We need a six-axis collaborative robot arm that sits on a lab cart, picks up its own tools and loads instruments while people work next to it, with no fence. We sell through dealers to labs, about 500 a year. Dealers keep few spares and repair in their own workshop, so a worn joint mustn't mean sending the arm back to us. It comes with a tool changer and a camera that looks at the work beside the tool. People will bump into it: it has to notice a touch, and it mustn't drop its load when someone hits stop.

Rated payload is 6 kg at the tool flange, which must be ISO 9409-1-50-4-M6. The heaviest tool we hang under the changer is 4 kg, carried upright. With the tool hanging, the changer's lower end has to get to any point 800 mm out from the arm's centre line, from deck level to 200 mm above it. Half a turn of the whole arm, loaded and stretched out, should take no more than 2 seconds. Repeatability ±0.05 mm, sealing IP54.

The cart is fixed. It takes a deck section 180 x 520 mm, 15 mm thick, on eight M8 bolts: two rows 156 mm apart, at 15, 145, 255 and 505 mm from one end. Nothing solid may stick out below it, and there's no room for a separate control cabinet. Everything you add, deck section included, stays under 32 kg. The cart gives you 48 V from a battery (58.8 V while charging), of which you may draw 600 W at most, plus a CAN link, a two-channel stop button, and reset and brake-release buttons. There's also 24 V and 6 bar air for whatever sits at the tool end.

The designer's answer:

**What the tools and the cart ask**

The changer needs a post under the flange so that a camera can sit beside it. From the last wrist centre down to the changer's lower end is then 244 mm. With that end 200 mm above the deck, the wrist centre is 444 mm up. The worst load on the shoulder is 6 kg with the arm level and stretched. The worst load on the wrist comes when the tool is tipped on its side.

**How long the two arms must be**

The shoulder axis lies 209 mm above the deck. I use an offset wrist with 110 mm from axis to axis. A wrist with three crossing axes would be more compact, but its drives must nest or work through shafts in the forearm. With offsets, every joint is the same tee with a drive in it.

The wrist centre runs 128 mm beside the column's axis, so 800 mm out means 790 mm in the arm's plane. Take off the wrist's 110 mm, and the two arms must span √(680² + 235²) = 719 mm. Two arms of 370 mm would do that, but nearly straight: at 150°/s the elbow then moves the wrist in or out at only about 230 mm/s. Arms of 435 and 388 mm stay bent by 58° there and give about 520 mm/s. The price is a full stretch of 435 + 388 + 110 = 933 mm, which the shoulder must carry.

**Two sizes of drive**

Shoulder, tool hanging, with estimated link masses: (9.4 × 0.22 + 4 × 0.65 + 3.4 × 0.90 + 6 × 0.93) × 9.81 = 131 N m. A size 25 strain wave gear, 100 to 1, is rated for a mean torque of 140 N m and for 204 N m at starts and stops. Its motor gives 2.4 × 100 = 240 N m before losses. 150°/s is 25 rpm, so the motor runs at its 2,500 rpm. The brake holds 2.5 × 100 = 250 N m.

First wrist joint, tool hanging, with the wrist's own 3.4 kg also taken at the full offset: (6 + 3.4) × 0.11 × 9.81 = 10.1 N m. A size 14 gear is rated for a mean torque of 14 N m. At 180°/s its motor turns at 3,000 of its 3,800 rpm.

One size for all six joints would simplify spares further. But two large modules at the wrist's end weigh about 9 kg instead of 3.4, which adds 5.6 × 0.9 × 9.81 = 49 N m at the shoulder: 180 against 140. A third, middle size would suit the elbow, which is oversized, but dealers would stock a third set. So J1 to J3 are large and J4 to J6 small.

**A hollow stack in each joint**

Crossed roller bearing, gear, frameless motor, brake and two encoder rings sit on one axis round a cable tube. The large bearing sees about 210 N m of tilt on its 75 mm roller circle, or 2 × 210 / 0.075 = 5.6 kN, against 28 kN static.

The gear sleeve, stator sleeve, flanges and hub are turned aluminium, about 1,500 of each a year in each size. Turning holds the H6 and H7 bores and needs no tooling. The hubs are 7075, because the flexspline's screws pull on their threads; the rest is 6061. The motor shaft is hardened, ground 42CrMo4. The encoder's reader hangs on this stack and not on the casting, so the housing's tolerances don't enter its gap.

**Castings at the corners, tubes between**

Each joint's housing is an A356 tee, 112 or 75 mm across, with a barrel wall of 4 or 3.5 mm. The room inside is wider than the openings in web and rim, so no solid core could be drawn out. Gravity die casting with a sand core makes it, and the seats are machined.

The arms between are 6063 tube, 75 mm outside and 69 inside. At the 204 N m peak, bending is 204,000 / 11,750 = 17 MPa, and about three times that at the edge of the small cross holes: 52 MPa, against some 70 that 6063-T6 bears in fatigue. One-piece cast arms would need long cores and a tool for each arm. Turned cones and a plug join tubes to castings, bonded and clocked by dog point screws or a pin.

The caps are moulded PBT-GF30 with an O-ring. A moulded NBR lip closes each turning gap.

**Electronics in the pedestal**

With no cabinet and nothing allowed under the deck, the 91 mm pedestal and the base above it hold the safety board and the motion controller. The controller makes 10 W in a closed space. A gap pad leads that into a turned aluminium cover, set flush in the deck section, which spreads it. With the cover off, the controller and the main fuse come out downward. Each joint's drive board lies under its cap.

**Feeling a touch, and stopping**

Contact is judged from motor current and from the difference between the encoders before and after the gear. A torque sensor in each joint would feel less force, since gear friction blurs the current, but it would lengthen every joint. Whether the coarser reading will do is open: if the touch tests fail, the joints need those sensors.

On a stop the controller brakes the arm. After 0.4 s two relays in series cut motor and brake power, and the spring-applied brakes close. I estimate 2 mm of sink at the tool. A release button feeds the brakes with the motors dead, so that the controller can free one and the arm can be moved slowly by hand.

**Leads inside, hoses outside**

Two supply leads and one four-core lead pass from joint to joint. They twist by up to 180° each way in a PTFE liner. Slip rings would allow endless turning, but the hoses outside couldn't follow it.

In the wrist the liner is 5.9 mm inside and the three leads take 4.3 mm, so a 4 mm air hose can't go with them. Air, camera and light lines therefore run in a 35 mm conduit outside, held on both arms.

**Putting together and taking apart**

Each drive is built, run in and calibrated on the link that its output is screwed to. The next housing slides over it and is screwed to it from the cap's end. Then come the board, its plugs, the grommet and the cap. Links part the same way, with the drive left whole.

No straight driver reaches the link's screws from inside a tee, so a worn drive comes apart from the rear, piece by piece. No bond has to be broken. The rear bearing goes on at 80 °C, so a dealer needs a hot plate, and a bearing once drawn off is renewed.

**Check against the brief**

- Payload 6 kg, tool hanging: met by estimate at J4, 10.1 of 14 N m. Not shown at the shoulder, where 131 of 140 N m rests on estimated masses without the conduit. The links must be weighed and the sum redone; over 140, they must get lighter or the gear larger. Tipped over, J4 takes 6 kg only if it is centred close to the flange face.
- 4 kg tool under the changer: met by estimate, with 125 of 140 N m at the shoulder before the conduit is added. Post, changer and camera take 1.4 kg, so 4.6 kg remain. With the tool tipped, about 3.2 kg; the controller keeps to this load diagram.
- 800 mm out: met all round the column but for one place, with 908 mm at 200 mm height and 941 mm at deck level. Missed at deck level toward the conduit's spare loop behind the column, which stands about 310 mm high in the forearm's way. The loop must be led lower or aside, on a path still to be worked out, with slack enough for J1's and J2's full turns. J1 turns 180° each way: 175° would miss the last 10°, and the conduit doesn't let the arm reach over backward instead. At its two ends, a full turn apart, both encoders read the same. So the controller keeps J1's angle in memory with the power off, and won't start without it: taking one end for the other, it could turn on and tear leads and conduit. The leads and the conduit are to be tested at that.
- Half turn in 2 s: met by estimate as far as the drives go, missed beside people. Inertia is about 11 kg m², so 140 N m reaches full speed in 0.2 s, and the turn takes 180 / 150 + 0.2 = 1.4 s. Where 600 W won't do for that, a start over 0.4 s takes 11 × 2.62 / 0.4 = 72 N m, or 190 W at the gear's output, and the turn 1.6 s. That moves the tool at about 2.5 m/s, and even a steady half turn in 2 s means 1.57 × 0.94 = 1.5 m/s. For a knock on the chest ISO/TS 15066 allows 280 N, which the 6 kg load alone reaches at 280 / √(25,000 × 5.2) = 0.8 m/s, so the touch tests will call for a lower speed. With people always next to it, the controller never lets the arm exceed the speed those tests pass, and the half turn then takes over 2 s. The buyer has yet to say whether that will do, or whether a scanner should free full speed when nobody is in reach.
- ±0.05 mm: to be tested. One count of the 19-bit encoder is 0.011 mm at full stretch.
- IP54: to be tested, above all at the turning lips.
- Noticing a touch, and holding the load on a stop: to be tested. Missed for a touch when a processor fails. The arm has no 24 V socket of its own at the tool: it would go dead with the motors' supply, and even a sensor supply could work an air gripper's valve. A powered gripper must take the cart's 24 V or hold without power.
- Tool flange, deck section and nothing below it, no cabinet: met, with four M6 on a 50 mm circle, a plate of 180 × 520 × 15 mm and the cover flush with its underside.
- Tool changer and camera: only the changer's robot side is in the model. The tools' side and their stand are still to be drawn, and its maker must confirm that it stays locked without air. The camera looks straight down, 127 mm beside the tool's axis; its field is to be worked out from the sensor's size.
- 600 W: met. The controller caps watts instead of amps, at 600 W even in peaks. A limit of 12.5 A would let 735 W through on charge, at 58.8 V, and 20 A for a second would be 960 W at 48 V. The half turn has time for the slower start.
- 32 kg: met by estimate, 28 kg without the tools' stand.
- Repair at the dealer: met, with two sets of drive spares, but it is bench work, with the drive run in and calibrated again, and not a module swap.

Weak spots: the shoulder has only 7% in hand on rated torque, and less with the conduit and its holders, or when the tool is tipped outward. There are no hard stops, so the controller alone keeps the ranges and keeps the arm off the deck. One fault there or on a drive board could crush a hand, so the controller and each drive board need a second processor that watches ranges, speed and touch, and drops the relays by itself. How it reads the joint on its own, and how it reaches the relays when all four cores of the lead are taken, is still to be worked out. The conduit comes taut before the wrist reaches its own limits, after roughly 140° of turn at J4 or J6 from a working pose, by estimate, so the controller holds each of the two to 120° either way from that pose while it is fitted. With both turned at once, the conduit is to be tested.

The loop's new path, the second processors, the changer's tool side and the tools' stand aren't in the model below yet, and I won't release the arm without them.

design.py (build123d, millimetres) builds the pieces and their assembly, and ends with product, the parts list, where each made piece names the folder of its shop programs. Its other words: bodies: what moves as one, the first standing still; joins: how the copies of a body hold; joints: a tree, each at 0 in the pose drawn; couples: gears, screws, belts and cables; cables: drawn only; order: each copy with the way it comes from, and how far; show: about six seconds of the product at work; stands: false if it is held, hung or bolted down; mounted: what a wall, door or bench holds; yearly: how many are made in a year; spec: the ratings, loads, sizes and flows of such a product; drives: what moves each axis; tools: tool points with their payload; unit: two parts of one bought reducer or screw; tolerances: datums, sizes and fits that matter, by piece. Part 1 of 4:

FILE: design.py
"""Six-axis collaborative arm, 6 kg, with pedestal, tool changer, camera and conduit."""

import functools
import math
from collections import defaultdict
from types import SimpleNamespace as Sizes

from build123d import *


# ---------------------------------------------------------------- links and pose
UPPER_ARM, FOREARM = 435, 388
HEADING, LEAN, RISE = 32, 17.5, 7  # the arm's plane from x, the upper arm back from upright, the forearm above level
BASE_TURN, TOOL_TURN = 12, 190  # where the connector and the camera point
WAIST_RANGE, ELBOW_RANGE, JOINT_RANGE = 180, 165, 175  # each way from the upright, stretched pose
RATIO, PAYLOAD_KG = 100, 6
# The payload is that of the bare flange; post, changer and camera take 1.4 kg of it. The other 4.6 kg are carried with the tool hanging;
# with the tool tilted, J4's rated torque allows 3.2 kg, centred 55 beyond the changer. The controller keeps to this load diagram.

# ---------------------------------------------------------------- joints: z runs from the neighbour's face to the cap, x along the branch
LARGE = Sizes(
    name="Large", d=112, length=154, mouth_z=148, gap=2, branch_z=79, branch_d=111, branch_len=71, blend=13,
    cap_disc=78, cap_round=2, cap_pcd=97,
    wall=4, floor=9, web_z=24, web_seat=33.5, web_top=35, rim_z=124, mouth_d=105, notch=16,  # housing
    step_d=102, rib_bore=92, link_bore=40, link_pcd=56, link_n=12, link_m=5, dowel=3, dowel_len=8,  # face for the neighbour
    hub_d=72, hub_z=4, hub_boss=44, hub_top=20, link_seat=11, link_screw=20,  # output hub
    roller_d=107, roller_mid=75, roller_top=19, pcd=97, n=20, case_screw=20, keeper_screw=16,  # output bearing
    sleeve_d=90.5, sleeve_bore=81, register=86, shoulder_z=26, shoulder_d=65.5,  # gear sleeve
    gear_cord=1.2, spline_ring=66, roller_ring=88, grease=30,  # the gear's O-rings, and its grease in grams
    seam_z=56, stator_seat=82.5, seat_z=130,  # stator sleeve
    gear=25, pitch_d=63.5, spline_d=85, spline_z=42, spline_top=52, spline_pcd=75, spline_n=12, m=4, spline_screw=25,  # strain wave gear
    cup_d=40, cup_bore=20, cup_top=25, cup_pcd=30, cup_n=8, cup_m=6, cup_screw=20, retainer_top=28,  # flexspline's boss
    tube_d=15, tube_bore=12, shaft_bore=18, nose_d=30, nose_in=4, nose_pcd=24, nose_m=3, nose_screw=12,  # tube and shaft
    groove_d=29, groove_w=0.8, clip_d=33.5, guide_d=21, guide_w=4, slow_hub=16.8,  # the shaft's retaining ring and the tube's bearing
    plate_top=57, collar_top=63.5, boss_d=48, seal_d=40, seal_w=5, lip_d=37, front_z=60, front_d=42, front_w=7,  # front flange
    stator_d=85, stack_z=70, stack=23, coil=5.5, coil_d=80.6, air_d=63, rotor_bore=51, rotor_seat=13,  # motor
    brake_d=72, brake_z=103, brake_pcd=62, brake_m=3, brake_screw=12, flats_d=28, flats=26,  # brake
    tail_d=25, tail_top=128, rear_z=113.5, rear_d=37, rear_w=7, spring=1.5, rear_boss=42,  # rear bearing
    dish_z=119, dish_floor=125, dish_d=76, dish_top=132,  # rear flange
    track_d=54, slow_d=32, track_top=131, cord=2, cord_seat=2.6, spigot_band=0.25, cap_wall=2.8, cap_screw=20,  # encoders and cap
    board_d=103.5, board_z=137, board_at=63, board_bore=15, wire=2.6, pair=2.6, phase=2,  # drive board and wires
    bus_x=31, bus_y=6, tube_y=30, signal_at=(14, 21), motor_x=28, brake_at=(-30, 14), encoder_y=38, bus_w=12.6, bus_h=7.4, motor_w=11.6,  # its connectors
    rated=140, peak=204, speed=150, motor="2.4 N m, 48 V, 16.5 A, 2500 rpm", brake="2.5 N m, 48 V 12 W",
    front_bearing="6806-2Z", rear_bearing="6805-2Z", roller_load="static 28 kN",
    grams=dict(spline=210, cup=84, wave=126, stack=291, coils=170, rotor=191, brake=290, disc=35))
SMALL = Sizes(
    name="Small", d=75, length=116, mouth_z=110, gap=1.5, branch_z=59, branch_d=74, branch_len=51, blend=11,
    cap_disc=50, cap_round=2, cap_pcd=61,
    wall=3.5, floor=6, web_z=18, web_seat=24.5, web_top=26, rim_z=90.5, mouth_d=69, notch=12,  # housing
    step_d=68, rib_bore=58, link_bore=22, link_pcd=32, link_n=8, link_m=3, dowel=3, dowel_len=8,  # face for the neighbour
    hub_d=42, hub_z=3, hub_boss=24, hub_top=14.8, link_seat=10, link_screw=16,  # output hub
    roller_d=70, roller_mid=45, roller_top=14, pcd=61.5, n=12, case_screw=16, keeper_screw=10,  # output bearing
    sleeve_d=55.5, sleeve_bore=49, register=53, shoulder_z=22.5, shoulder_d=37.8,  # gear sleeve
    gear_cord=0.6, spline_ring=38, roller_ring=55, grease=5.5,  # the gear's O-rings, and its grease in grams
    seam_z=43, stator_seat=48.5, seat_z=95.5,  # stator sleeve
    gear=14, pitch_d=35.6, spline_d=50, spline_z=33.5, spline_top=39.5, spline_pcd=44, spline_n=8, m=3, spline_screw=16,  # strain wave gear
    cup_d=24, cup_bore=11, cup_top=18, cup_pcd=17, cup_n=6, cup_m=4, cup_screw=12, retainer_top=20,  # flexspline's boss
    tube_d=8, tube_bore=7, shaft_bore=10, nose_d=20, nose_in=3, nose_pcd=15, nose_m=2.5, nose_screw=8,  # tube and shaft
    groove_d=19.2, groove_w=0.7, clip_d=22.5, guide_d=12, guide_w=3.5, slow_hub=9.2,  # the shaft's retaining ring and the tube's bearing
    plate_top=43.5, collar_top=50.5, boss_d=36, seal_d=28, seal_w=4, lip_d=26.5, front_z=45.5, front_d=32, front_w=7,  # front flange
    stator_d=50, stack_z=55.5, stack=14, coil=4, coil_d=46.8, air_d=35, rotor_bore=26, rotor_seat=12,  # motor
    brake_d=44, brake_z=76, brake_pcd=37, brake_m=2.5, brake_screw=10, flats_d=18, flats=16.5,  # brake
    tail_d=15, tail_top=96, rear_z=84.5, rear_d=24, rear_w=5, spring=1, rear_boss=28,  # rear bearing
    dish_z=88, dish_floor=93.5, dish_d=44, dish_top=97.5,  # rear flange
    track_d=30, slow_d=19, track_top=98.5, cord=1.5, cord_seat=2, spigot_band=0.15, cap_wall=2, cap_screw=16,  # encoders and cap
    board_d=67.5, board_z=102.5, board_at=72, board_bore=10, wire=1.6, pair=1.8, phase=1.4,  # drive board and wires
    bus_x=17.5, bus_y=5.2, tube_y=21, signal_at=(10.5, 16), motor_x=17, brake_at=(-16, 10.5), encoder_y=24, bus_w=9.6, bus_h=4.4, motor_w=12.6,  # its connectors
    rated=14, peak=36, speed=180, motor="0.42 N m, 48 V, 4.4 A, 3800 rpm", brake="0.4 N m, 48 V 6 W",
    front_bearing="6804-2Z", rear_bearing="6802-2Z", roller_load="static 9 kN",
    grams=dict(spline=45, cup=18, wave=27, stack=69, coils=43, rotor=49, brake=80, disc=10))
# The pilots that centre gear and motor have no play: they are H6/js6 or H7/js6, and go together with the outer piece 40 degrees warmer.
FIT, EASY, GLUE_GAP, ROOM = 0.04, 0.1, 0.06, 0.4  # play on diameters: other pilots, loose pilots and pins, seats bonded with epoxy, what only passes
CLOSE, PASTE_GAP = 0.02, 0.2  # play of locating pins and of seats with retaining compound; of a drive in its housing, filled with thermal paste
DISC_PLAY = 0.06  # of a brake disc on its shaft, on the diameter and across the flats
PRESS, PIN_PRESS, RUBBER_GRIP = 0.01, 0.02, 0.2  # interference of bearing seats, dowels and rubber parts
RING_LIP, RING_LIP_T, RING_SOLE, RING_BACK = 0.4, 0.8, 0.6, 1.1  # the give and thickness of the joint ring's lip, and the ring's height outside and inside it
RING_TIP, RING_ROOT = 3.2, 9.5  # how far under the housing's diameter the lip ends and begins
SQUEEZE, CAP_SQUEEZE, BUSH_SQUEEZE, GROOVE_ROOM = 0.25, 0.22, 0.05, 1.35  # the share by which O-rings and the leads' bushes are squeezed, and the width of the gear's grooves in cords
LINER, LINER_PLAY, FLARE_W, FLARE_T, LAND, BUSH_LEN = 0.4, 0.3, 1.5, 0.8, 1.5, 8  # PTFE liner, its flare, the hub's land under that, and the bush below
SHIM, REGISTER, CLIP_PLAY, GUIDE_SINK, TRACK_T = 0.2, 3, 0.15, 2, 1.5
SET_M, SET_LEN, SET_Z, SET_AT = 2, 2, 1.1, 180  # ISO 4026 in the motor encoder ring's hub, its height over the rear flange's floor, and its angle
SLOT_LEN = {3: 4, 4: 5, 6: 8}  # of the slot for each size of dowel
CASE_M, DRIVER_SLOT, BACK_FACE_H = 3, 6.2, 5  # the screws that hold a drive in its housing, their ways through the rim, and the cut that seats them
SLEEVE_SCREW, SLEEVE_THREAD, SLEEVE_EDGE, SUNK_HEAD, SUNK = 6, 4.5, 4.5, 6.72, 0.3  # ISO 10642 M3, round the stator sleeve
FRONT_SCREWS_AT, REAR_SCREWS_AT = (0, 90, 180, 270), (30, 150, 270)
FACE_CORD, GROOVE_W = 2, 2.8  # O-rings at the ends of the tubes and in the tool flange
GROOVE_H = FACE_CORD * (1 - SQUEEZE)
STEP, PILOT, LEAD_IN, CORNER = 1.5, 3, 0.5, 3  # joint ring's step, pilots' length, chamfers, cast corners
CAP_SINK, CAP_GAP = 0.8, 0.2
CAP_SPIGOT, CAP_TAPER, CAP_BOSS, PRY_W, PRY_H, PRY_DEPTH = 4, 1.2, 7, 8, 1.2, 1.7
SMALL_M, BOARD_T, SPACER, READER_FOOT = 2.5, 1.6, 5, 3  # screws of caps, boards and readers
CAP_AT, BRAKE_AT, READER_AT = 45, 90, 270  # first hole of the cap's and the brake's pattern, middle of the reader's pair; but for the cap's
PLUG_OUT, LATCH_H, MOTOR_Y, PEG_D, PEG_BACK, PIN_D, PIN_BACK, PIN_PITCH = 7, 2.9, -2, 3, 4.6, 1.9, 13.2, 3.5  # Micro-Fit 3.0 and MR30 sockets
GH_OUT, GH_H = 3, 4.2  # JST GH sockets
TIE_W, TIE_T, BEND = 2.5, 1, 3.2  # the cable tie; the leads' bend radius in diameters
GROMMET_LIP, GROMMET_T, LEAD_WEB, WAVES = 1.5, 1, 0.4, 2  # a grommet's flanges, the rubber between two leads, and their slack waves in a liner
PAD_R, PAD_W, PAD_T, PAD_ARC, PADS_AT = 41.5, 6, 5.5, 65, (197, 278)  # gap pads under the large bridges
CLEAR = {2: 2.4, 2.5: 2.9, 3: 3.4, 4: 4.5, 5: 5.5, 6: 6.6, 8: 9}
PITCH = {2: 0.4, 2.5: 0.45, 3: 0.5, 4: 0.7, 5: 0.8, 6: 1, 8: 1.25}
CORE = {2: 1.6, 2.5: 2.05, 3: 2.5, 4: 3.3, 5: 4.2, 6: 5, 8: 6.8}
HEAD = {2: 3.8, 2.5: 4.5, 3: 5.5, 4: 7, 5: 8.5, 6: 10, 8: 13}  # ISO 4762
KEY = {2: 1.5, 2.5: 2, 3: 2.5, 4: 3, 5: 4, 6: 5, 8: 6}

# ---------------------------------------------------------------- pedestal and base
FOOT_D, FOOT_T, WAIST_D, PEDESTAL_H, FLANGE_D, FLANGE_T = 148, 10, 108, 91, 136, 11
FOOT_PCD, FOOT_N, FOOT_AT, BOLT_M, BASE_PCD, BASE_N, BASE_AT, BASE_M = 128, 4, 45, 8, 124, 6, 30, 6
PEDESTAL_BORE, BASE_PILOT, BASE_BORE, BASE_PIN, KEY_HOLE = 100, 104, 96, 6, 8
FOOT_CORD, FOOT_SEAT_D, FOOT_SEAT = 2, 108.4, 1.5  # O-rings under and on the pedestal
BASE_H, BASE_FLANGE = 39, 9
PIN_OUT = 6  # two pins in the deck locate the foot, in a hole and a slot, and one in the pedestal clocks the base, in a slot
SOCKET_Z, SOCKET_M, SOCKET_SEAT, SOCKET_FLANGE = 22, 16, 54, 21
STOP_AT, STOP_Z, STOP_M, STOP_FLANGE, STOP_NUT, STOP_GRIP = 60, 21, 16, 21, 20, 16  # the stop circuit's socket and plug, M16 to IEC 61076-2-106
SAFETY_D, SAFETY_PCD, HANGER, STACK_GAP = 92, 82, 70, 12
CONTROLLER_PLATE, CONTROLLER_H, COLD_FACE, COLD_PAD, COLD_GAP = 3, 22, (48, 68), 4, 3  # with the gap pad under it, free and squeezed
STANDOFF_AF, STUD, STUD_NECK = 5.5, 6, 0.75
SAFETY_PLUGS = dict(supply=("Supply connector", -5, -20, 270), arm=("Large bus connector", -6, 29, 90), signal=("Bus signal connector", 7, 33, 90),
                    stop=("Signal connector", 19, 20.5, 180), link=("Link connector", 19, -19, 180))  # piece, mouth and heading
XT60 = Sizes(w=15.5, h=8.2, depth=16.4, out=12, pitch=7.2, pin=2.7)
STACK_HEADER, HEADER_ROWS, HEADER_PITCH, FUSE_X, WINDOW_X, WINDOW_Y = (8, 0), 8, 2.54, -35, -25, (-23, 13)
HATCH_D = 96  # main fuse and controller come out downward through the deck, once the cooling cover is off
COVER = Sizes(d=HATCH_D - 0.2, flange=113, flange_t=3.5, hollow=84, roof=8, pcd=104, screw=10, ring_z=8, ring_w=2.65, bush_x=-31)
RESISTOR = Sizes(x=10, length=50, w=15, h=16, feet=29, foot=10, foot_t=2.5, pitch=(39.7, 21.4), screw=6, thread=4.5)  # the chopper's
RESISTOR_PLUG = Sizes(x=-33, y=-16, w=9.6, depth=7.4, h=9.9, out=7.4)  # upright Micro-Fit 3.0, under the safety board
GLAND_AT, SPARE_GLAND_AT, GLAND_WAYS = (42, -165), (-5, -165), ((10, -4), (6, 6.5))  # each way: the cable's diameter and its x
DECK_FITTING_AT, ELBOW_H, ELBOW_OUT = (25, 285), 35, 45  # beyond the shoulder's sweep, which is 232 in radius
DECK_W, DECK_ENDS, DECK_T, DECK_CORNER, GLAND_M = 180, (-200, 320), 15, 12, 32  # the part of the cart's deck that carries the arm
DECK_HOLES_X, DECK_HOLES_Y = 78, (-185, -55, 55, 305)
PLATE_W, PLATE_H, PLATE_T = 44, 50, 0.5

# ---------------------------------------------------------------- tubes, cones and forearm root
TUBE_D = 75
TUBE_BORE, TUBE_GAP = 69, 0.3  # the gap takes the epoxy and the drawn tube's tolerance
ROOT = Sizes(length=122, branch_z=53, branch_d=95,
             step_d=86, rim_d=86, rim_t=8)
FUSE_SPOT, FUSE_LEADS_X, FUSE_DEPTH, FUSE_TAB = [(-LARGE.cap_pcd / 2, 0)], (-36, -25), 14, 2  # the wrist's fuse
ARM_CONE = Sizes(d=LARGE.branch_d, step_d=LARGE.step_d, length=42, spot=45.5, pins=(165, 345))
ROOT_CONE = Sizes(d=ROOT.branch_d, step_d=ROOT.step_d, length=45, spot=44, pins=(165,))
CONE_NECK, CONE_BAND, CONE_PIN_Z, CONE_PIN_M, CONE_SPOT, PLUG_RIM = 80, 4, 17, 6, 12, 4.5
CONE_FLOOR, CONE_BORE, CONE_SCREW, CONE_RING = 7, 36, 16, 78
CONE_PIN_LEN, DOG_D, DOG_LEN = 10, 4, 3  # ISO 4028
PLUG_LEN, PLUG_BORE, PLUG_PIN_Z, PLUG_PIN, PLUG_PIN_LEN, PLUG_SCREW, PLUG_RING = 30, 60, 17, 3, 8, 10, 46
UPPER_TUBE = UPPER_ARM - 2 * (LARGE.branch_len + CONE_FLOOR)
FORE_TUBE = FOREARM - LARGE.branch_len - CONE_FLOOR - SMALL.branch_len - PLUG_RIM

# ---------------------------------------------------------------- tool end: z runs up from J6's face, x toward the camera
TOOL_H = 35
TOOL_BORE, TOOL_PCD, TOOL_N, TOOL_SEAT, TOOL_SCREW, TOOL_PLATE_D, TOOL_PLATE_T = 50, 55, 8, 4.5, 16, 68, 9
TOOL_RING, TOOL_RING_SEAT, TOOL_MOUTH, TOOL_LEAD = 65, 2.6, 69.6, 2.5  # with an 18 degree lead-in to ISO 3601-2
TOOL_PIN, TOOL_PIN_LEN, TOOL_PIN_X, TOOL_PIN_HOLE, CHANGER_PIN_AT = 4, 10, 28.5, 6, 260  # these clock the tool flange and the changer
TOOL_BOARD_D, TOOL_BOARD_PCD, TOOL_BOARD_TURN = 48, 40, 60
TOOL_PLUGS = dict(bus=("Small bus connector", 14.5, 5, 90), signal=("Bus signal connector", -12, 9.5, 270))
LAMP_Z, LAMP_D, LAMP_AT, LAMP_LEN = -11, 3, 90, 12
ISO_D, ISO_H, ISO_PCD, ISO_M, ISO_THREAD, ISO_RECESS, ISO_DEPTH, ISO_PIN = 63, 6.5, 50, 6, 8, 31.5, 6.2, 6  # ISO 9409-1-50-4-M6
POST_D, POST_FLANGE, POST_TOP, POST_FOOT, POST_H = 30, 66, 5.5, 9, 71.5
POST_FLAT, POST_PCD, POST_AT, POST_KEY_HOLE = 13, 52, 20, 6.6
FLANGE_Z = -TOOL_H - ISO_H
CHANGER_Z = FLANGE_Z - POST_H
CHANGER = Sizes(d=72, top_d=70, top=19, body=36, boss_d=30, boss=17, pin_x=19.5, pin_d=7, pilot=25, module=(24, 36, 36), screw=50)
BAR_END, BAR_TOP, BAR_H, BAR_T, TONGUE_T, BAR_RIM = 115, -54, 37, 20, 6, 4
BAR_POCKETS, BAR_SCREWS_Z = ((30, 48), (86, 111)), (-64, -81)
BAR_PINS_Z, BAR_PIN, BAR_PIN_LEN, BAR_PIN_HOLE = (-57.5, -87.5), 3, 8, 5
AIR_M, AIR_THREAD, AIR_H, AIR_Y, HOSE_D = 5, 4, 17, 8, 4  # the changer's lock and unlock ports
POST_TIE_Z, POST_TIE_AT, POST_TIE_SPAN = -97, 63, 40
CAMERA_W, CAMERA_TOP, CAMERA_H, LENS_D, LENS_H = 24, -51, 48, 30, 37
CAMERA_X, CAMERA_Y = BAR_END + CAMERA_W / 2, CAMERA_W / 2 + TONGUE_T - BAR_T / 2
CAMERA_SCREWS = [(CAMERA_X + x, z) for x, z in ((-5, -62), (5, -62), (0, -83))]
HANGER_X, HANGER_W, HANGER_TOP, HANGER_FOOT, HANGER_T, HANGER_BEND = 67, 30, -59, -141, 4, 4
HANGER_SCREWS_Z, LIGHT_X, LIGHT_Y, LIGHT_SIZE, LIGHT_PITCH, DIFFUSER = (-65, -85), 110, 36, (24, 20, 17), 14, 10
END_AT, END_BORE, END_D, END_T, END_SCREWS_X, END_LUG = (58, 18), 40, 50, 12, (90, 100), 11

# ---------------------------------------------------------------- conduit holders: z along the tube, x toward the conduit
CONDUIT_D, INSIDE_R = 35, 3.2
LOOP_Y, LOOP_R = 500, 130  # the spare loop behind the column
BAND_D, BAND_W, BAND_EAR, BAND_SCREW_Y, BAND_SPLIT, STRAP_EAR, SADDLE_EAR = 87, 16, 55, 50, 0.5, 7, 9
FOOT_TURN, SADDLE_R, SADDLE_W, HOLDER_PITCH, HOLDER_SHIFT = -35, 50, 28, 14, 6  # each holder is flush with its band and overhangs it toward the elbow
HOLDER_W, HOLDER_T, HOLDER_BORE, HOLDER_RING, HOLDER_FOOT, HOLDER_EAR, HOLDER_SCREW_Y, HOLDER_SEAT, RISER = 76, 28, 48, 68, 36, 20, 33, 7, 14
BAR_THREAD, HANGER_THREAD, HOLDER_THREAD = 10.5, 8.5, 11.5  # depths of blind threads
ARM_HOLDER, FORE_HOLDER = Sizes(along=300, turn=-5, riser=0, flip=0), Sizes(along=136, turn=-27, riser=RISER, flip=180)

UP = (Align.CENTER, Align.CENTER, Align.MIN)
DOWN = (Align.CENTER, Align.CENTER, Align.MAX)


# ================================================================ features
def polar(radius, angle):
    return radius * math.cos(math.radians(angle)), radius * math.sin(math.radians(angle))


def pattern(pcd, count, start=None):
    """Spots on a bolt circle; without a start they straddle the x axis."""
    return [polar(pcd / 2, (180 / count if start is None else start) + 360 * k / count) for k in range(count)]


def half_section(*corners):
    """The sketch of a turned piece, from corners (diameter, z) or (diameter, z, chamfer)."""
    points, out = [Vector(c[0] / 2, c[1]) for c in corners], []
    for k, (corner, p) in enumerate(zip(corners, points)):
        sides = (points[k - 1], points[(k + 1) % len(points)])
        out += [p + (q - p).normalized() * corner[2] for q in sides] if any(corner[2:]) else [p]
    with BuildSketch(Plane.XZ) as section:
        with BuildLine():
            Polyline(*out, close=True)
        make_face()
    return section.sketch


def holes(d, z0, z1, spots=((0, 0),), on=Plane.XY):
    with Locations(*[on.location * Pos(x, y, min(z0, z1)) for x, y in spots]):
        Cylinder(d / 2, abs(z1 - z0), align=UP, mode=Mode.SUBTRACT)


def drill_depth(m, thread):
    return thread + round(3 * PITCH[m] * 2 + 0.5) / 2


def blind_threads(m, z, thread, spots, on=Plane.XY):
    """Tapped from the face at z, downward if thread is negative."""
    holes(m, z, z + thread, spots, on)
    holes(CORE[m], z, z + math.copysign(drill_depth(m, abs(thread)), thread), spots, on)


def disc(d, z0, z1, spots=((0, 0),), on=Plane.XY):
    with Locations(*[on.location * Pos(x, y, min(z0, z1)) for x, y in spots]):
        Cylinder(d / 2, abs(z1 - z0), align=UP)


def block(x, y, z, mode=Mode.ADD):
    with Locations((sum(x) / 2, sum(y) / 2, sum(z) / 2)):
        Box(*(abs(b - a) for a, b in (x, y, z)), mode=mode)


def radial(angle, z):
    """A plane on the axis whose z points outward."""
    return Plane((0, 0, z), (0, 0, 1), (*polar(1, angle), 0))


def ring(d, bore, z0, z1, edge=0.3):
    with BuildPart() as part:
        revolve(half_section((bore, z0, edge), (d, z0, edge), (d, z1, edge), (bore, z1, edge)), Axis.Z)
    return part.part


def link_spots(j):
    return pattern(j.link_pcd, j.link_n)


def dowel_spot(j):
    return [(j.link_pcd / 2, 0)]


def case_angles(j):
    """Of the bolt circle's places, the four on the axes are left to the harness, a dowel and two keeper screws."""
    return [360 * k / j.n for k in range(j.n) if 4 * k % j.n]


def case_spots(j):
    return [polar(j.pcd / 2, angle) for angle in case_angles(j)]


def keeper_spots(j):
    return pattern(j.pcd, 2)


def case_dowel_spot(j):
    return [(-j.pcd / 2, 0)]


def pin_slot(d, spot=(0, 0), on=Plane.XY):
    """A dowel that only clocks a piece sits in a slot, which points at the pilot or at the other dowel."""
    with BuildSketch(on) as outline:
        with Locations(spot):
            SlotOverall(SLOT_LEN[d], d + CLOSE)
    return outline.sketch


def cap_spots(j):
    return pattern(j.cap_pcd, 4, CAP_AT)


def board_spots(j):
    return pattern(j.cap_pcd, 4, j.board_at)


def front_screws(j):
    """Angle and height of the screws that hold the stator sleeve on the front flange."""
    return [(angle, j.seam_z + SLEEVE_EDGE) for angle in FRONT_SCREWS_AT]


def rear_screws(j):
    return [(angle, (j.dish_z + j.dish_floor) / 2) for angle in REAR_SCREWS_AT]


def radial_slots(width, r0, r1, angles, z0, z1):
    with BuildSketch(Plane.XY.offset(z0)) as slots:
        for angle in angles:
            SlotCenterPoint(polar((r0 + r1) / 2, angle), polar(r1, angle), width)
    extrude(slots.sketch, amount=z1 - z0, mode=Mode.SUBTRACT)


def link_face(j, on, step_d, rib=True):
    """The face that a hub or cone is screwed to: step, pilot bore, threads, dowel hole, and the groove for a joint ring's rib."""
    with BuildSketch(on) as step:
        Circle(j.d)
        Circle(step_d / 2, mode=Mode.SUBTRACT)
    extrude(step.sketch, amount=-STEP, mode=Mode.SUBTRACT)
    holes(j.link_bore, 0, -j.floor - 1, on=on)
    with Locations(on):
        Cone(j.link_bore / 2 - LEAD_IN, j.link_bore / 2 + LEAD_IN, 2 * LEAD_IN, align=DOWN, mode=Mode.SUBTRACT)
    holes(j.link_m, 0, -j.floor - 1, link_spots(j), on)
    holes(j.dowel - PIN_PRESS, 0, -j.floor - 1, dowel_spot(j), on)
    if rib:
        with BuildSketch(on) as groove:
            Circle(j.rib_bore / 2 + GROOVE_W)
            Circle(j.rib_bore / 2, mode=Mode.SUBTRACT)
        extrude(groove.sketch, amount=-GROOVE_H, mode=Mode.SUBTRACT)


def ring_groove(bore):
    """For a face O-ring, in the face at z = 0 that looks down."""
    revolve(half_section((bore, 0), (bore + 2 * GROOVE_W, 0), (bore + 2 * GROOVE_W, GROOVE_H), (bore, GROOVE_H)), Axis.Z, mode=Mode.SUBTRACT)


def branch_plane(length, z):
    return Plane((length, 0, z), (0, 0, 1), (1, 0, 0))


@functools.cache
def tee(d, branch_d, branch_z, blend, z0, z1, x1):
    """The skin of a housing: barrel and branch, blended all round."""
    with BuildPart() as skin:
        with Locations((0, 0, branch_z)):
            Cylinder(d / 2, 3 * d, rotation=(0, 0, 180))
        with BuildSketch(Plane.YZ):
            with Locations((0, branch_z)):
                Circle(branch_d / 2)
        extrude(amount=d)
        fillet([e for e in skin.edges() if e.geom_type not in (GeomType.CIRCLE, GeomType.LINE)], blend)
        block((-d, x1), (-d, d), (z0, z1), Mode.INTERSECT)
    return skin.part


@functools.cache
def tee_room(d, branch_d, branch_z, z0, z1, x1):
    """The cored room inside it, between web and rim."""
    with BuildPart() as branch:
        with BuildSketch(Plane.YZ) as section:
            with Locations((0, branch_z)):
                Circle(branch_d / 2)
            with Locations((0, (z0 + z1) / 2)):
                Rectangle(2 * d, z1 - z0, mode=Mode.INTERSECT)
            fillet([v for v in section.vertices() if abs(v.X) < branch_d / 2 - 1], 2 * CORNER)
        extrude(amount=x1)
        fillet(branch.faces().sort_by(Axis.X)[-1].edges(), CORNER)
    with BuildPart() as room:
        with Locations((0, 0, z0)):
            Cylinder(d / 2, z1 - z0, align=UP, rotation=(0, 0, 180))
        fillet(room.edges().filter_by(GeomType.CIRCLE), CORNER)
        add(branch.part)
    return room.part


def housing_room(j):
    return tee_room(j.d - 2 * j.wall, j.branch_d - 2 * j.wall - 1, j.branch_z, j.web_top, j.rim_z, j.branch_len - j.floor)


def cord_seat_d(j):
    return round(j.mouth_d + 2 * j.cord * (1 - CAP_SQUEEZE), 1)


def mouth(j, top, floor):
    """The opening for the cap, with the recess of its O-ring. At the limits of recess, spigot and cord, the squeeze is 10 to 32%."""
    revolve(half_section((0, floor), (j.mouth_d + ROOM, floor), (j.mouth_d + ROOM, top - j.cord_seat), (cord_seat_d(j), top - j.cord_seat),
                         (cord_seat_d(j), top - 0.3), (cord_seat_d(j) + 0.6, top), (0, top)), Axis.Z, mode=Mode.SUBTRACT)


def rim_notch_outline(j):
    """The harness passes the rim at +x, the leads of motor and brake at -x."""
    x0, x1 = j.sleeve_d / 2 - 6, j.mouth_d / 2 - 1
    with BuildSketch() as outline:
        with Locations(*pattern(x0 + x1, 2, 0)):
            RectangleRounded(x1 - x0, j.notch, INSIDE_R)
    return outline.sketch


# ================================================================ joint pieces that are made
def housing(j):
    """It slides over a finished drive. The screws that join the two sit on its web, and a long driver reaches them through the slots in its rim."""
    with BuildPart() as part:
        add(tee(j.d, j.branch_d, j.branch_z, j.blend, j.gap, j.mouth_z, j.branch_len))
        add(housing_room(j), mode=Mode.SUBTRACT)
        revolve(half_section((0, j.gap), (j.roller_d + 2 * LEAD_IN, j.gap), (j.roller_d, j.gap + LEAD_IN), (j.roller_d, j.web_z), (0, j.web_z)), Axis.Z, mode=Mode.SUBTRACT)
        holes(j.sleeve_d + PASTE_GAP, j.web_z, j.dish_top)
        mouth(j, j.mouth_z, j.dish_top)
        holes(j.pcd + DRIVER_SLOT, j.web_seat, j.web_seat + BACK_FACE_H)
        holes(CLEAR[CASE_M], j.web_z, j.web_seat, case_spots(j))
        holes(j.dowel - PIN_PRESS, j.web_z, j.web_seat, case_dowel_spot(j))
        radial_slots(DRIVER_SLOT, j.pcd / 2 - DRIVER_SLOT, j.pcd / 2, case_angles(j), j.rim_z - CORNER, j.dish_top)
        extrude(Plane.XY.offset(j.dish_top) * rim_notch_outline(j), amount=j.rim_z - CORNER - j.dish_top, mode=Mode.SUBTRACT)
        holes(SMALL_M, j.rim_z - CORNER, j.dish_top, cap_spots(j) + board_spots(j))
        link_face(j, branch_plane(j.branch_len, j.branch_z), j.step_d)
    return part.part


def output_hub(j):
    land = j.hub_top - PILOT - FLARE_T
    with BuildPart() as part:
        revolve(half_section((j.cup_bore, -PILOT, LEAD_IN), (j.link_bore - FIT, -PILOT, LEAD_IN), (j.link_bore - FIT, 0), (j.hub_d, 0, 0.3), (j.hub_d, j.hub_z, 0.3),
                             (j.hub_boss, j.hub_z), (j.hub_boss, j.hub_top, 0.3), (j.cup_bore, j.hub_top, 0.3),
                             (j.cup_bore, land), (j.tube_bore, land, 0.3), (j.tube_bore, land - LAND, LEAD_IN), (j.cup_bore, land - LAND)), Axis.Z)
        holes(CLEAR[j.link_m], 0, j.hub_z, link_spots(j))
        holes(j.dowel + EASY, 0, j.hub_z, dowel_spot(j))
        blind_threads(j.cup_m, j.hub_top, -cup_thread(j), pattern(j.cup_pcd, j.cup_n))
    return part.part


def cup_thread(j):
    return j.cup_screw - (j.retainer_top - j.hub_top) + 1.5


def retainer(j):
    low = j.hub_top - PILOT
    with BuildPart() as part:
        revolve(half_section((j.tube_bore, low, 0.2), (j.cup_bore, low, 0.3), (j.cup_bore, j.cup_top), (j.cup_d, j.cup_top, 0.3), (j.cup_d, j.retainer_top, 0.3),
                             (j.tube_d + GLUE_GAP, j.retainer_top, 0.3), (j.tube_d + GLUE_GAP, tube_foot(j)), (j.tube_bore, tube_foot(j))), Axis.Z)
        holes(CLEAR[j.cup_m], j.cup_top, j.retainer_top, pattern(j.cup_pcd, j.cup_n))
    return part.part


def tube_foot(j):
    return j.hub_top - PILOT + 1.5


def cable_tube(j):
    """Ground outside. Its rear end runs in a ball bearing and carries the output's encoder ring."""
    with BuildPart() as part:
        revolve(half_section((j.tube_bore, tube_foot(j)), (j.tube_d + PRESS, tube_foot(j)), (j.tube_d + PRESS, j.track_top, 0.3), (j.tube_bore, j.track_top)), Axis.Z)
    return part.part


def cable_liner(j):
    """Its flare lies between hub and retainer; it ends below the board's grommet."""
    low, d, top = j.hub_top - PILOT, j.tube_bore - LINER_PLAY, j.track_top + 0.5
    with BuildPart() as part:
        revolve(half_section((d - 2 * LINER, low - FLARE_T, 0.4), (d + 2 * FLARE_W, low - FLARE_T), (d + 2 * FLARE_W, low), (d, low), (d, top), (d - 2 * LINER, top, 0.2)), Axis.Z)
    return part.part


def dowel_slot_outline(j):
    return pin_slot(j.dowel, *case_dowel_spot(j), Plane.XY.offset(j.roller_top))


def spline_thread(j):
    return j.spline_screw - (j.plate_top - j.spline_z) + 1


def gear_sleeve(j):
    """Centred in the output bearing's outer ring, and clocked by the housing's dowel, in a slot. The circular spline's threads are blind, so that no grease gets to them."""
    foot = j.roller_top - REGISTER + 0.2
    with BuildPart() as part:
        revolve(half_section((j.sleeve_bore, foot, 0.3), (j.register, foot, 0.3), (j.register, j.roller_top), (j.roller_d - 2 * EASY, j.roller_top, 0.3),
                             (j.roller_d - 2 * EASY, j.web_z, LEAD_IN), (j.sleeve_d, j.web_z), (j.sleeve_d, j.seam_z, LEAD_IN), (j.spline_d, j.seam_z, LEAD_IN),
                             (j.spline_d, j.spline_z), (j.shoulder_d, j.spline_z, 0.1), (j.shoulder_d, j.shoulder_z, 0.3), (j.sleeve_bore, j.shoulder_z)), Axis.Z)
        holes(CLEAR[CASE_M], j.roller_top, j.web_z, case_spots(j))
        holes(CASE_M, j.roller_top, j.web_z, keeper_spots(j))
        extrude(dowel_slot_outline(j), amount=j.web_z - j.roller_top, mode=Mode.SUBTRACT)
        blind_threads(j.m, j.spline_z, -spline_thread(j), pattern(j.spline_pcd, j.spline_n))
    return part.part


def lead_notch_outline(j):
    """For the leads of motor and brake."""
    with BuildSketch(Plane.XY.offset(j.dish_z)) as outline:
        with Locations((2 - j.brake_d / 2, 0)):
            RectangleRounded(j.notch + 2, j.notch, INSIDE_R, align=(Align.MAX, Align.CENTER))
    return outline.sketch


def stator_sleeve(j):
    """The stator is bonded into it, and comes off with it: that frees the gear's screws. Its heat goes into the housing's rim and, through the gear sleeve, its web."""
    with BuildPart() as part:
        revolve(half_section((j.spline_d, j.seam_z, LEAD_IN), (j.sleeve_d, j.seam_z, 0.3), (j.sleeve_d, j.seat_z, LEAD_IN), (j.stator_d, j.seat_z, LEAD_IN), (j.stator_d, j.stack_z),
                             (j.stator_seat, j.stack_z), (j.stator_seat, j.collar_top + 0.5), (j.spline_d, j.collar_top + 0.5)), Axis.Z)
        extrude(lead_notch_outline(j), amount=j.seat_z - j.dish_z, mode=Mode.SUBTRACT)
        for angle, z in front_screws(j) + rear_screws(j):
            with Locations(radial(angle, z).offset(j.sleeve_d / 2)):
                CounterSinkHole(CLEAR[CASE_M] / 2, SUNK_HEAD / 2 + SUNK, SLEEVE_SCREW, 90)
    return part.part


def head_slot(j):
    return math.ceil(HEAD[j.m] + 0.5)


def spline_angles(j):
    return [360 * (k + 0.5) / j.spline_n for k in range(j.spline_n)]


def front_flange(j):
    """Its rim centres it in the gear sleeve, and the stator sleeve on it."""
    seal_z, top, relief = j.spline_top + 1, j.front_z + j.front_w, j.pitch_d + 1.4
    with BuildPart() as part:
        revolve(half_section((relief, j.spline_top), (j.spline_d, j.spline_top, 0.3), (j.spline_d, j.collar_top, LEAD_IN), (j.boss_d, j.collar_top), (j.boss_d, top, 0.3),
                             (j.front_d + CLOSE, top, LEAD_IN), (j.front_d + CLOSE, j.front_z), (j.lip_d, j.front_z), (j.lip_d, seal_z + j.seal_w), (j.seal_d, seal_z + j.seal_w),
                             (j.seal_d, seal_z, LEAD_IN), (relief, seal_z)), Axis.Z)
        radial_slots(head_slot(j), j.spline_pcd / 2, j.spline_d / 2, spline_angles(j), j.plate_top, j.collar_top)
        holes(CLEAR[j.m], j.spline_top, j.plate_top, pattern(j.spline_pcd, j.spline_n))
        for angle, z in front_screws(j):
            blind_threads(CASE_M, j.spline_d / 2, -SLEEVE_THREAD, [(0, 0)], radial(angle, z))
    return part.part


def rotor_span(j):
    return j.stack_z - 2, j.stack_z + j.stack + 2


def nose_thread(j):
    return j.nose_screw - (j.spline_top - j.nose_in - j.spline_z) + 1


def guide_z(j):
    return j.tail_top - GUIDE_SINK - j.guide_w


def motor_shaft(j):
    nose, shoulder, collar = j.spline_top - j.nose_in, j.front_z + j.front_w, rotor_span(j)[1]
    seat, disc_d, tail = j.rotor_bore - GLUE_GAP, j.flats_d - DISC_PLAY, j.rear_z + j.rear_w
    with BuildPart() as part:
        revolve(half_section((j.shaft_bore, nose, 0.3), (j.nose_d + PRESS, nose, LEAD_IN), (j.nose_d + PRESS, shoulder), (j.nose_d + 3.5, shoulder, 0.3), (j.nose_d + 3.5, collar - j.rotor_seat),
                             (seat, collar - j.rotor_seat, 0.3), (seat, collar), (j.rotor_bore + 3, collar, 0.3), (j.rotor_bore + 3, collar + 2, 0.3), (disc_d, collar + 2),
                             (disc_d, j.rear_z, 0.3), (j.tail_d + PRESS, j.rear_z), (j.tail_d + PRESS, tail), (j.tail_d - CLOSE, tail), (j.tail_d - CLOSE, j.tail_top, LEAD_IN),
                             (j.guide_d + CLOSE, j.tail_top, 0.3), (j.guide_d + CLOSE, guide_z(j)), (j.shaft_bore, guide_z(j), 0.3)), Axis.Z)
        add(ring(j.nose_d + 1, j.groove_d, j.front_z - j.groove_w, j.front_z, 0), mode=Mode.SUBTRACT)
        blind_threads(j.nose_m, nose, nose_thread(j), pattern(j.nose_pcd, 4))
        for side in (1, -1):  # ground flats that drive the brake disc
            block((-j.flats_d, j.flats_d), (side * (j.flats - DISC_PLAY) / 2, side * j.flats_d), (j.brake_z, j.rear_z), Mode.SUBTRACT)
    return part.part


def reader_spots(j):
    return [polar(j.brake_pcd / 2, READER_AT + side * 30) for side in (1, -1)]


def rear_flange(j):
    spring_top, lip = j.rear_z + j.rear_w + j.spring, j.sleeve_d - EASY
    with BuildPart() as part:
        revolve(half_section((j.rear_d, j.rear_z, LEAD_IN), (j.rear_boss - FIT, j.rear_z, LEAD_IN), (j.rear_boss - FIT, j.dish_z), (j.stator_d, j.dish_z, LEAD_IN),
                             (j.stator_d, j.seat_z), (lip, j.seat_z), (lip, j.dish_top, LEAD_IN), (j.dish_d, j.dish_top, 0.3), (j.dish_d, j.dish_floor),
                             (j.rear_d - 4, j.dish_floor), (j.rear_d - 4, spring_top), (j.rear_d, spring_top)), Axis.Z)
        holes(CLEAR[j.brake_m], j.dish_z, j.dish_floor, pattern(j.brake_pcd, 3, BRAKE_AT))
        holes(SMALL_M, j.dish_z, j.dish_floor, reader_spots(j))
        extrude(lead_notch_outline(j), amount=j.dish_top - j.dish_z, mode=Mode.SUBTRACT)
        for angle, z in rear_screws(j):
            blind_threads(CASE_M, j.stator_d / 2, -SLEEVE_THREAD, [(0, 0)], radial(angle, z))
    return part.part


def cap_levels(j):
    """Underside of the rim, screw seat and bosses' feet."""
    return j.mouth_z + CAP_GAP, j.mouth_z - 0.5, j.dish_top


def cap_outside(j):
    rim, seat, _ = cap_levels(j)
    with BuildPart() as part:
        revolve(half_section((0, rim), (j.d, rim), (j.d - 0.4, j.length), (j.cap_disc + 4, j.length), (j.cap_disc, j.length - CAP_SINK), (0, j.length - CAP_SINK)), Axis.Z)
        fillet(part.edges().filter_by(GeomType.CIRCLE).group_by(Axis.Z)[-1].sort_by(SortBy.RADIUS)[-1], j.cap_round)
    return part.part


def cap_counterbores(j):
    seat = cap_levels(j)[1]
    with BuildPart() as part:
        with Locations(*[(x, y, seat) for x, y in cap_spots(j)]):
            Cone(HEAD[SMALL_M] / 2 + 0.15, HEAD[SMALL_M] / 2 + 0.3, j.length + 1 - seat, align=UP)
    return part.part


def cap(j):
    rim, seat, foot = cap_levels(j)
    inner, roof = j.mouth_d - 3.6, j.length - CAP_SINK - j.cap_wall
    with BuildPart() as part:
        add(cap_outside(j))
        revolve(half_section((0, rim), (j.mouth_d, rim), (j.mouth_d, rim - j.cord_seat), (j.mouth_d - CAP_TAPER, rim - CAP_SPIGOT), (0, rim - CAP_SPIGOT)), Axis.Z)
        revolve(half_section((0, rim - CAP_SPIGOT), (inner + 0.3, rim - CAP_SPIGOT), (inner, roof, 0.8), (0, roof)), Axis.Z, mode=Mode.SUBTRACT)
        with Locations(*[(x, y, foot) for x, y in cap_spots(j)]):
            Cone(CAP_BOSS / 2 - 0.4, CAP_BOSS / 2, roof + 0.3 - foot, align=UP)
            Cone(CLEAR[SMALL_M] / 2 + 0.2, CLEAR[SMALL_M] / 2, seat - foot, align=UP, mode=Mode.SUBTRACT)
        add(cap_counterbores(j), mode=Mode.SUBTRACT)
        for side in (1, -1):  # notches to pry it off by
            block((-PRY_W / 2, PRY_W / 2), (side * (j.d / 2 - PRY_DEPTH), side * j.d), (rim, rim + PRY_H), Mode.SUBTRACT)
    return part.part


def joint_ring(j):
    """Its rib sits in a groove of the neighbour's face; its slanted lip bends down under the end of the housing."""
    bore, rib, lip = j.rib_bore - RUBBER_GRIP, j.rib_bore + 2 * GROOVE_W + RUBBER_GRIP, j.gap + RING_LIP
    tip, root = j.d - RING_TIP, j.d - RING_ROOT
    with BuildPart() as part:
        revolve(half_section((bore, -GROOVE_H, 0.4), (rib, -GROOVE_H, 0.4), (rib, 0), (j.step_d, 0), (j.step_d, -STEP), (j.d - 0.6, -STEP), (j.d - 0.8, RING_SOLE),
                             (root + 2.8, RING_SOLE), (tip + RING_LIP_T, lip - RING_LIP_T), (tip, lip), (root, RING_BACK), (bore, RING_BACK)), Axis.Z)
    return part.part


def board_cuts(j):
    """Notches in a drive board: (centre, size) of those for harness, leads and encoder cable."""
    r = j.board_d / 2
    return [((r, 0), (2 * (r - j.bus_x - PLUG_OUT - 1), j.notch)), ((-r, 0), (2 * (r - motor_plug_end(j) - 1), j.notch)), ((0, -r), (8, 6))]


def lead_pitch(j):
    return (j.wire + j.pair) / 2 + 0.1


def lead_d(j, side):
    """The leads are red (side 1), black (0) and grey (-1)."""
    return j.pair if side < 0 else j.wire


def lead_spot(j, side):
    """In bush, liner and grommet they lie in a triangle, close round the axis."""
    return polar((lead_pitch(j) + LEAD_WEB) / math.sqrt(3), 90 + 120 * side)


def motor_plug_end(j):
    return j.motor_x + (13 if j is LARGE else PLUG_OUT)


def drive_board_outline(j):
    with BuildSketch() as outline:
        Circle(j.board_d / 2)
        with Locations(*cap_spots(j)):
            Circle(CAP_BOSS / 2 + 0.7, mode=Mode.SUBTRACT)
        for centre, size in board_cuts(j):
            with Locations(centre):
                RectangleRounded(*size, 1.5, mode=Mode.SUBTRACT)
        Circle(j.board_bore / 2, mode=Mode.SUBTRACT)  # the plugs pass through it, one after the other, before the grommet goes in
    return outline.sketch


def board(outline, spots, m, sockets, more=()):
    """sockets: piece, mouth and heading of those that stand on a peg; more: diameter and spots of further holes."""
    with BuildPart() as part:
        extrude(outline, amount=BOARD_T)
        holes(m + 0.2, 0, BOARD_T, spots)
        holes(PEG_D, 0, BOARD_T, [tuple(Vector(x, y) - Vector(*polar(PEG_BACK, heading)))[:2] for _, x, y, heading in sockets])
        for d, places in more:
            holes(d, 0, BOARD_T, places)
    return part.part


def drive_board(j):
    sockets = [drive_plugs(j)[name] for name in ("tube", "branch", "motor")]
    pins = [(PIN_D, [(PIN_BACK - j.motor_x, MOTOR_Y + k * PIN_PITCH) for k in (-1, 0, 1)])] if j is LARGE else []
    return board(drive_board_outline(j), board_spots(j), SMALL_M, sockets[:2] if pins else sockets, pins)


def make_large_housing(): return housing(LARGE)
def make_small_housing(): return housing(SMALL)
def make_large_output_hub(): return output_hub(LARGE)
def make_small_output_hub(): return output_hub(SMALL)
def make_large_retainer(): return retainer(LARGE)
def make_small_retainer(): return retainer(SMALL)
def make_large_cable_tube(): return cable_tube(LARGE)
def make_small_cable_tube(): return cable_tube(SMALL)
def make_large_gear_sleeve(): return gear_sleeve(LARGE)
def make_small_gear_sleeve(): return gear_sleeve(SMALL)
def make_large_stator_sleeve(): return stator_sleeve(LARGE)
def make_small_stator_sleeve(): return stator_sleeve(SMALL)
def make_large_front_flange(): return front_flange(LARGE)
def make_small_front_flange(): return front_flange(SMALL)
def make_large_motor_shaft(): return motor_shaft(LARGE)
def make_small_motor_shaft(): return motor_shaft(SMALL)
def make_large_rear_flange(): return rear_flange(LARGE)
def make_small_rear_flange(): return rear_flange(SMALL)
def make_large_cap(): return cap(LARGE)
def make_small_cap(): return cap(SMALL)
def make_large_joint_ring(): return joint_ring(LARGE)
def make_small_joint_ring(): return joint_ring(SMALL)
def make_large_drive_board(): return drive_board(LARGE)
def make_small_drive_board(): return drive_board(SMALL)

# ================================================================ joint pieces that are bought
# Output bearings, hollow wave generators, slim brakes and encoder rings are their suppliers' joint versions, ordered to these sizes;
# the large motor is the 85 x 23 frame with a faster winding. Teeth, rollers and springs inside them are left out
def gear_groove(j, bore, z, side):
    """For one of the gear's O-rings, in the face at z that looks up (side 1) or down."""
    add(ring(bore + 2 * GROOVE_ROOM * j.gear_cord, bore, *sorted((z, z - side * j.gear_cord * (1 - SQUEEZE))), 0), mode=Mode.SUBTRACT)


def roller_outer(j):
    with BuildPart() as part:
        add(ring(j.roller_d, j.roller_mid + 0.5, j.hub_z, j.roller_top, LEAD_IN))
        holes(CASE_M, j.hub_z, j.roller_top, case_spots(j))
        holes(CLEAR[CASE_M], j.hub_z, j.roller_top, keeper_spots(j))
        holes(HEAD[CASE_M] + 0.4, j.hub_z, keeper_seat(j), keeper_spots(j))
        holes(j.register, j.roller_top - REGISTER, j.roller_top)
        gear_groove(j, j.roller_ring, j.roller_top, 1)
    return part.part


def keeper_seat(j):
    return j.web_z - 0.5 - j.keeper_screw


def roller_inner(j):
    with BuildPart() as part:
        add(ring(j.roller_mid - 0.5, j.hub_boss, j.hub_z, j.roller_top, LEAD_IN))
        revolve(half_section((j.roller_mid - 1, j.hub_z + 1), (j.roller_mid + 0.4, j.hub_z + 1), (j.roller_mid + 0.4, j.roller_top - 1), (j.roller_mid - 1, j.roller_top - 1)), Axis.Z)
        holes(CLEAR[j.link_m], j.hub_z, j.roller_top, link_spots(j))
        holes(HEAD[j.link_m] + 0.5, j.link_seat, j.roller_top, link_spots(j))
    return part.part


def circular_spline(j):
    with BuildPart() as part:
        add(ring(j.spline_d, j.pitch_d + 0.1, j.spline_z, j.spline_top, LEAD_IN))
        holes(CLEAR[j.m], j.spline_z, j.spline_top, pattern(j.spline_pcd, j.spline_n))
        gear_groove(j, j.spline_ring, j.spline_z, -1)
        gear_groove(j, j.spline_ring, j.spline_top, 1)
    return part.part


def flexspline(j):
    d, t, low = j.pitch_d - 0.2, 0.6, j.hub_top + SHIM
    with BuildPart() as part:
        revolve(half_section((j.cup_bore, low), (j.cup_d, low), (j.cup_d + 2, low + 0.3), (d - 0.6, low + 0.3, 1.5), (d - 0.6, j.spline_z - 1), (d, j.spline_z), (d, j.spline_top - 0.3),
                             (d - 0.6 - 2 * t, j.spline_top - 0.3), (d - 0.6 - 2 * t, low + 0.3 + t, 1.2), (j.cup_d, low + 0.3 + t), (j.cup_d, j.cup_top), (j.cup_bore, j.cup_top, 0.3)), Axis.Z)
        holes(CLEAR[j.cup_m], low, j.cup_top, pattern(j.cup_pcd, j.cup_n))
    return part.part


def friction_shim(j):
    with BuildPart() as part:
        add(ring(j.cup_d, j.cup_bore, j.hub_top, j.hub_top + SHIM, 0))
        holes(CLEAR[j.cup_m], j.hub_top, j.cup_top, pattern(j.cup_pcd, j.cup_n))
    return part.part


def retaining_ring(j):
    with BuildPart() as part:
        add(ring(j.clip_d, j.groove_d, j.front_z - j.groove_w + CLIP_PLAY, j.front_z, 0))
        block((0, j.clip_d), (-2, 2), (j.front_z - j.groove_w, j.front_z), Mode.SUBTRACT)
    return part.part


def wave_generator(j):
    d, ball, race, top = j.pitch_d - 2.2, round(0.07 * j.pitch_d, 1), round(0.82 * j.pitch_d), j.spline_top - 0.3
    with BuildPart() as part:
        revolve(half_section((j.shaft_bore, j.spline_z), (d, j.spline_z, 0.4), (d, top), (race + 0.8 * ball, top), (race + 0.8 * ball, top - ball), (race - 0.8 * ball, top - ball),
                             (race - 0.8 * ball, top), (j.nose_d + PRESS, top, 0.3), (j.nose_d + PRESS, j.spline_top - j.nose_in), (j.shaft_bore, j.spline_top - j.nose_in)), Axis.Z)
        with Locations(*[(x, y, top - 0.8 * ball) for x, y in pattern(race, 23)]):
            Sphere(ball / 2)
        holes(CLEAR[j.nose_m], j.spline_z, j.spline_top, pattern(j.nose_pcd, 4))
    return part.part


def shaft_seal(j):
    z = j.spline_top + 1
    with BuildPart() as part:
        revolve(half_section((j.seal_d, z), (j.seal_d, z + j.seal_w, 0.4), (j.nose_d + 2, z + j.seal_w), (j.nose_d, z + 1.4), (j.nose_d, z + 1), (j.nose_d + 2.4, z + 0.4),
                             (j.nose_d + 3.6, z + j.seal_w - 1), (j.seal_d - 2, z + j.seal_w - 1), (j.seal_d - 2, z)), Axis.Z)
    return part.part


def race_d(bore, width):
    return bore + (3.8 if width > 5 else 2.9 if width > 4 else 1.8)


def inner_ring(bore, width):
    return ring(race_d(bore, width), bore, 0, width, 0.3 if width > 4 else 0.15)


def outer_ring(bore, d, width):
    return ring(d, race_d(bore, width) + 0.1, 0, width, 0.3 if width > 4 else 0.15)


def stator_stack(j):
    with BuildPart() as part:
        add(ring(j.stator_d - GLUE_GAP, j.air_d, j.stack_z, j.stack_z + j.stack))
        with Locations((0, 0, j.stack_z)):
            with PolarLocations(j.air_d / 2, 18, 10):
                Box(2.4, 1.2, j.stack, align=UP, mode=Mode.SUBTRACT)  # slot mouths
    return part.part


def stator_windings(j):
    d, bore = j.coil_d, j.air_d + 2.6
    with BuildPart() as part:
        for z, end in ((j.stack_z - j.coil, j.stack_z - j.coil), (j.stack_z + j.stack, j.stack_z + j.stack + j.coil)):
            add(ring(d, bore, z, z + j.coil, 1))
            with Locations((0, 0, end)):
                with PolarLocations((d + bore) / 4, 18, 10):
                    Box((d - bore) / 2 + 2, 1, 1.5 * j.coil, mode=Mode.SUBTRACT)  # between the coils
    return part.part


def motor_rotor(j):
    (z0, z1), d = rotor_span(j), j.air_d - 1.2
    with BuildPart() as part:
        add(ring(d, j.rotor_bore, z0, z1))
        with Locations((0, 0, z0)):
            with PolarLocations(d / 2, 20, 9):
                Box((d - j.rotor_bore) / 2, 0.5, z1 - z0, align=UP, mode=Mode.SUBTRACT)  # between the magnets
    return part.part


def brake_disc_span(j):
    return j.brake_z + 1.6, j.brake_z + 4


def brake_thread(j):
    return j.brake_screw - (j.dish_floor - j.dish_z) + 1


def brake_body(j):
    low, high = brake_disc_span(j)
    with BuildPart() as part:
        revolve(half_section((j.flats_d + 3, high + 0.1), (j.brake_d, high + 0.1), (j.brake_d, j.dish_z, LEAD_IN), (j.rear_boss, j.dish_z, LEAD_IN), (j.rear_boss, j.rear_z - 0.5),
                             (j.flats_d + 3, j.rear_z - 0.5)), Axis.Z)  # magnet and armature
        add(ring(j.brake_d, j.flats_d + 3, j.brake_z, low - 0.1))  # friction plate
        disc(3, j.brake_z + 0.5, high + 1, pattern(j.brake_d - 4, 3, BRAKE_AT + 60))
        holes(j.brake_m, j.dish_z, j.dish_z - brake_thread(j), pattern(j.brake_pcd, 3, BRAKE_AT))
    return part.part


def brake_disc(j):
    """Its bore and flats are H8."""
    low, high = brake_disc_span(j)
    with BuildPart() as part:
        with BuildSketch(Plane.XY.offset(low)):
            Circle(j.brake_d / 2 - 4.5)
        extrude(amount=high - low)
        with BuildSketch(Plane.XY.offset(low)):
            Circle(j.flats_d / 2)
            Rectangle(2 * j.flats_d, j.flats, mode=Mode.INTERSECT)
        extrude(amount=high - low, mode=Mode.SUBTRACT)
        chamfer(part.faces().sort_by(Axis.Z)[0].inner_wires()[0].edges(), LEAD_IN)
    return part.part


def fast_hub_d(j):
    return j.rear_d - 5


def motor_encoder_ring(j):
    """A set screw holds its hub; the key reaches that through the leads' notch, under the ring. Lifted off, it brings the output's ring with it."""
    z, lip = j.dish_floor + SET_Z, j.track_top - TRACK_T - 0.5
    with BuildPart() as part:
        revolve(half_section((j.tail_d, j.dish_floor - 1, 0.3), (fast_hub_d(j), j.dish_floor - 1, 0.3), (fast_hub_d(j), z + SET_Z), (j.track_d, z + SET_Z), (j.track_d, j.track_top),
                             (j.slow_d + 2, j.track_top), (j.slow_d + 2, lip), (j.shaft_bore + 1, lip), (j.shaft_bore + 1, j.tail_top), (j.tail_d, j.tail_top)), Axis.Z)
        holes(SET_M, j.tail_d / 2 - 1, j.track_d, on=radial(SET_AT, z))
    return part.part


def output_encoder_ring(j):
    """Its hub is slit into four jaws, so that a light press puts it on the tube and draws it off; it stands on the inner ring of the tube's bearing."""
    low, under, grip, bore = j.tail_top - GUIDE_SINK, j.track_top - TRACK_T, j.tube_d - PRESS, j.tube_d + FIT
    with BuildPart() as part:
        revolve(half_section((grip, low, 0.2), (j.slow_hub, low), (j.slow_hub, under), (j.slow_d, under), (j.slow_d, j.track_top, 0.2), (bore, j.track_top),
                             (bore, low + 1.5), (grip, low + 1.5)), Axis.Z)
        with Locations((0, 0, low)):
            with PolarLocations(j.tube_d / 2, 4, 45):
                Box(3, 0.5, under - low, align=UP, mode=Mode.SUBTRACT)
    return part.part


def lead_ways(j, leads, z0, z1):
    for side in (1, 0, -1):
        holes(lead_d(leads, side), z0, z1, [lead_spot(j, side)])


def lead_bush(j, leads):
    """Slit to each way. Pressed into its bore it grips the leads, so that they twist only between it and the board's grommet."""
    d = round(j.cup_bore * (1 + BUSH_SQUEEZE), 1)
    with BuildPart() as part:
        revolve(half_section((0, -PILOT), (d, -PILOT, LEAD_IN), (d, BUSH_LEN - PILOT, LEAD_IN), (0, BUSH_LEN - PILOT)), Axis.Z)
        lead_ways(j, leads, -PILOT, BUSH_LEN - PILOT)
    return part.part


def lead_grommet(j, leads):
    """Slit to each way. It grips the leads in the middle of the board's hole, so that nothing moves in their bend or touches the board's edge."""
    flange, waist, top = j.board_bore + 2 * GROMMET_LIP, j.board_bore + RUBBER_GRIP, BOARD_T + GROMMET_T
    with BuildPart() as part:
        revolve(half_section((0, -GROMMET_T), (flange, -GROMMET_T, LEAD_IN), (flange, 0), (waist, 0), (waist, BOARD_T), (flange, BOARD_T), (flange, top, LEAD_IN), (0, top)), Axis.Z)
        lead_ways(j, leads, -GROMMET_T, top)
    return part.part


def make_gap_pad():
    """Drawn as thick as it is before the board presses it."""
    with BuildPart() as part:
        revolve(half_section((2 * PAD_R - PAD_W, 0), (2 * PAD_R + PAD_W, 0), (2 * PAD_R + PAD_W, PAD_T), (2 * PAD_R - PAD_W, PAD_T)), Axis.Z, PAD_ARC)
    return part.part


def encoder_reader(j):
    inner, outer, head = j.track_d / 2 + 0.6, j.dish_d / 2 - 0.6, j.track_top + 0.5
    with BuildPart() as part:
        with BuildSketch(Plane.XY.offset(j.dish_floor)):
            Circle(outer)
            Circle(inner, mode=Mode.SUBTRACT)
            Polygon((0, 0), *[polar(j.d, READER_AT + a) for a in (-42, 0, 42)], align=None, mode=Mode.INTERSECT)
        extrude(amount=READER_FOOT)
        block((-5, 5), (-inner, 1 - outer), (j.dish_floor + READER_FOOT, head))
        block((-5, 5), (-j.tube_d / 2 - 1, 1 - outer), (head, head + 2))
        holes(CLEAR[SMALL_M], j.dish_floor, j.dish_floor + READER_FOOT, reader_spots(j))
    return part.part
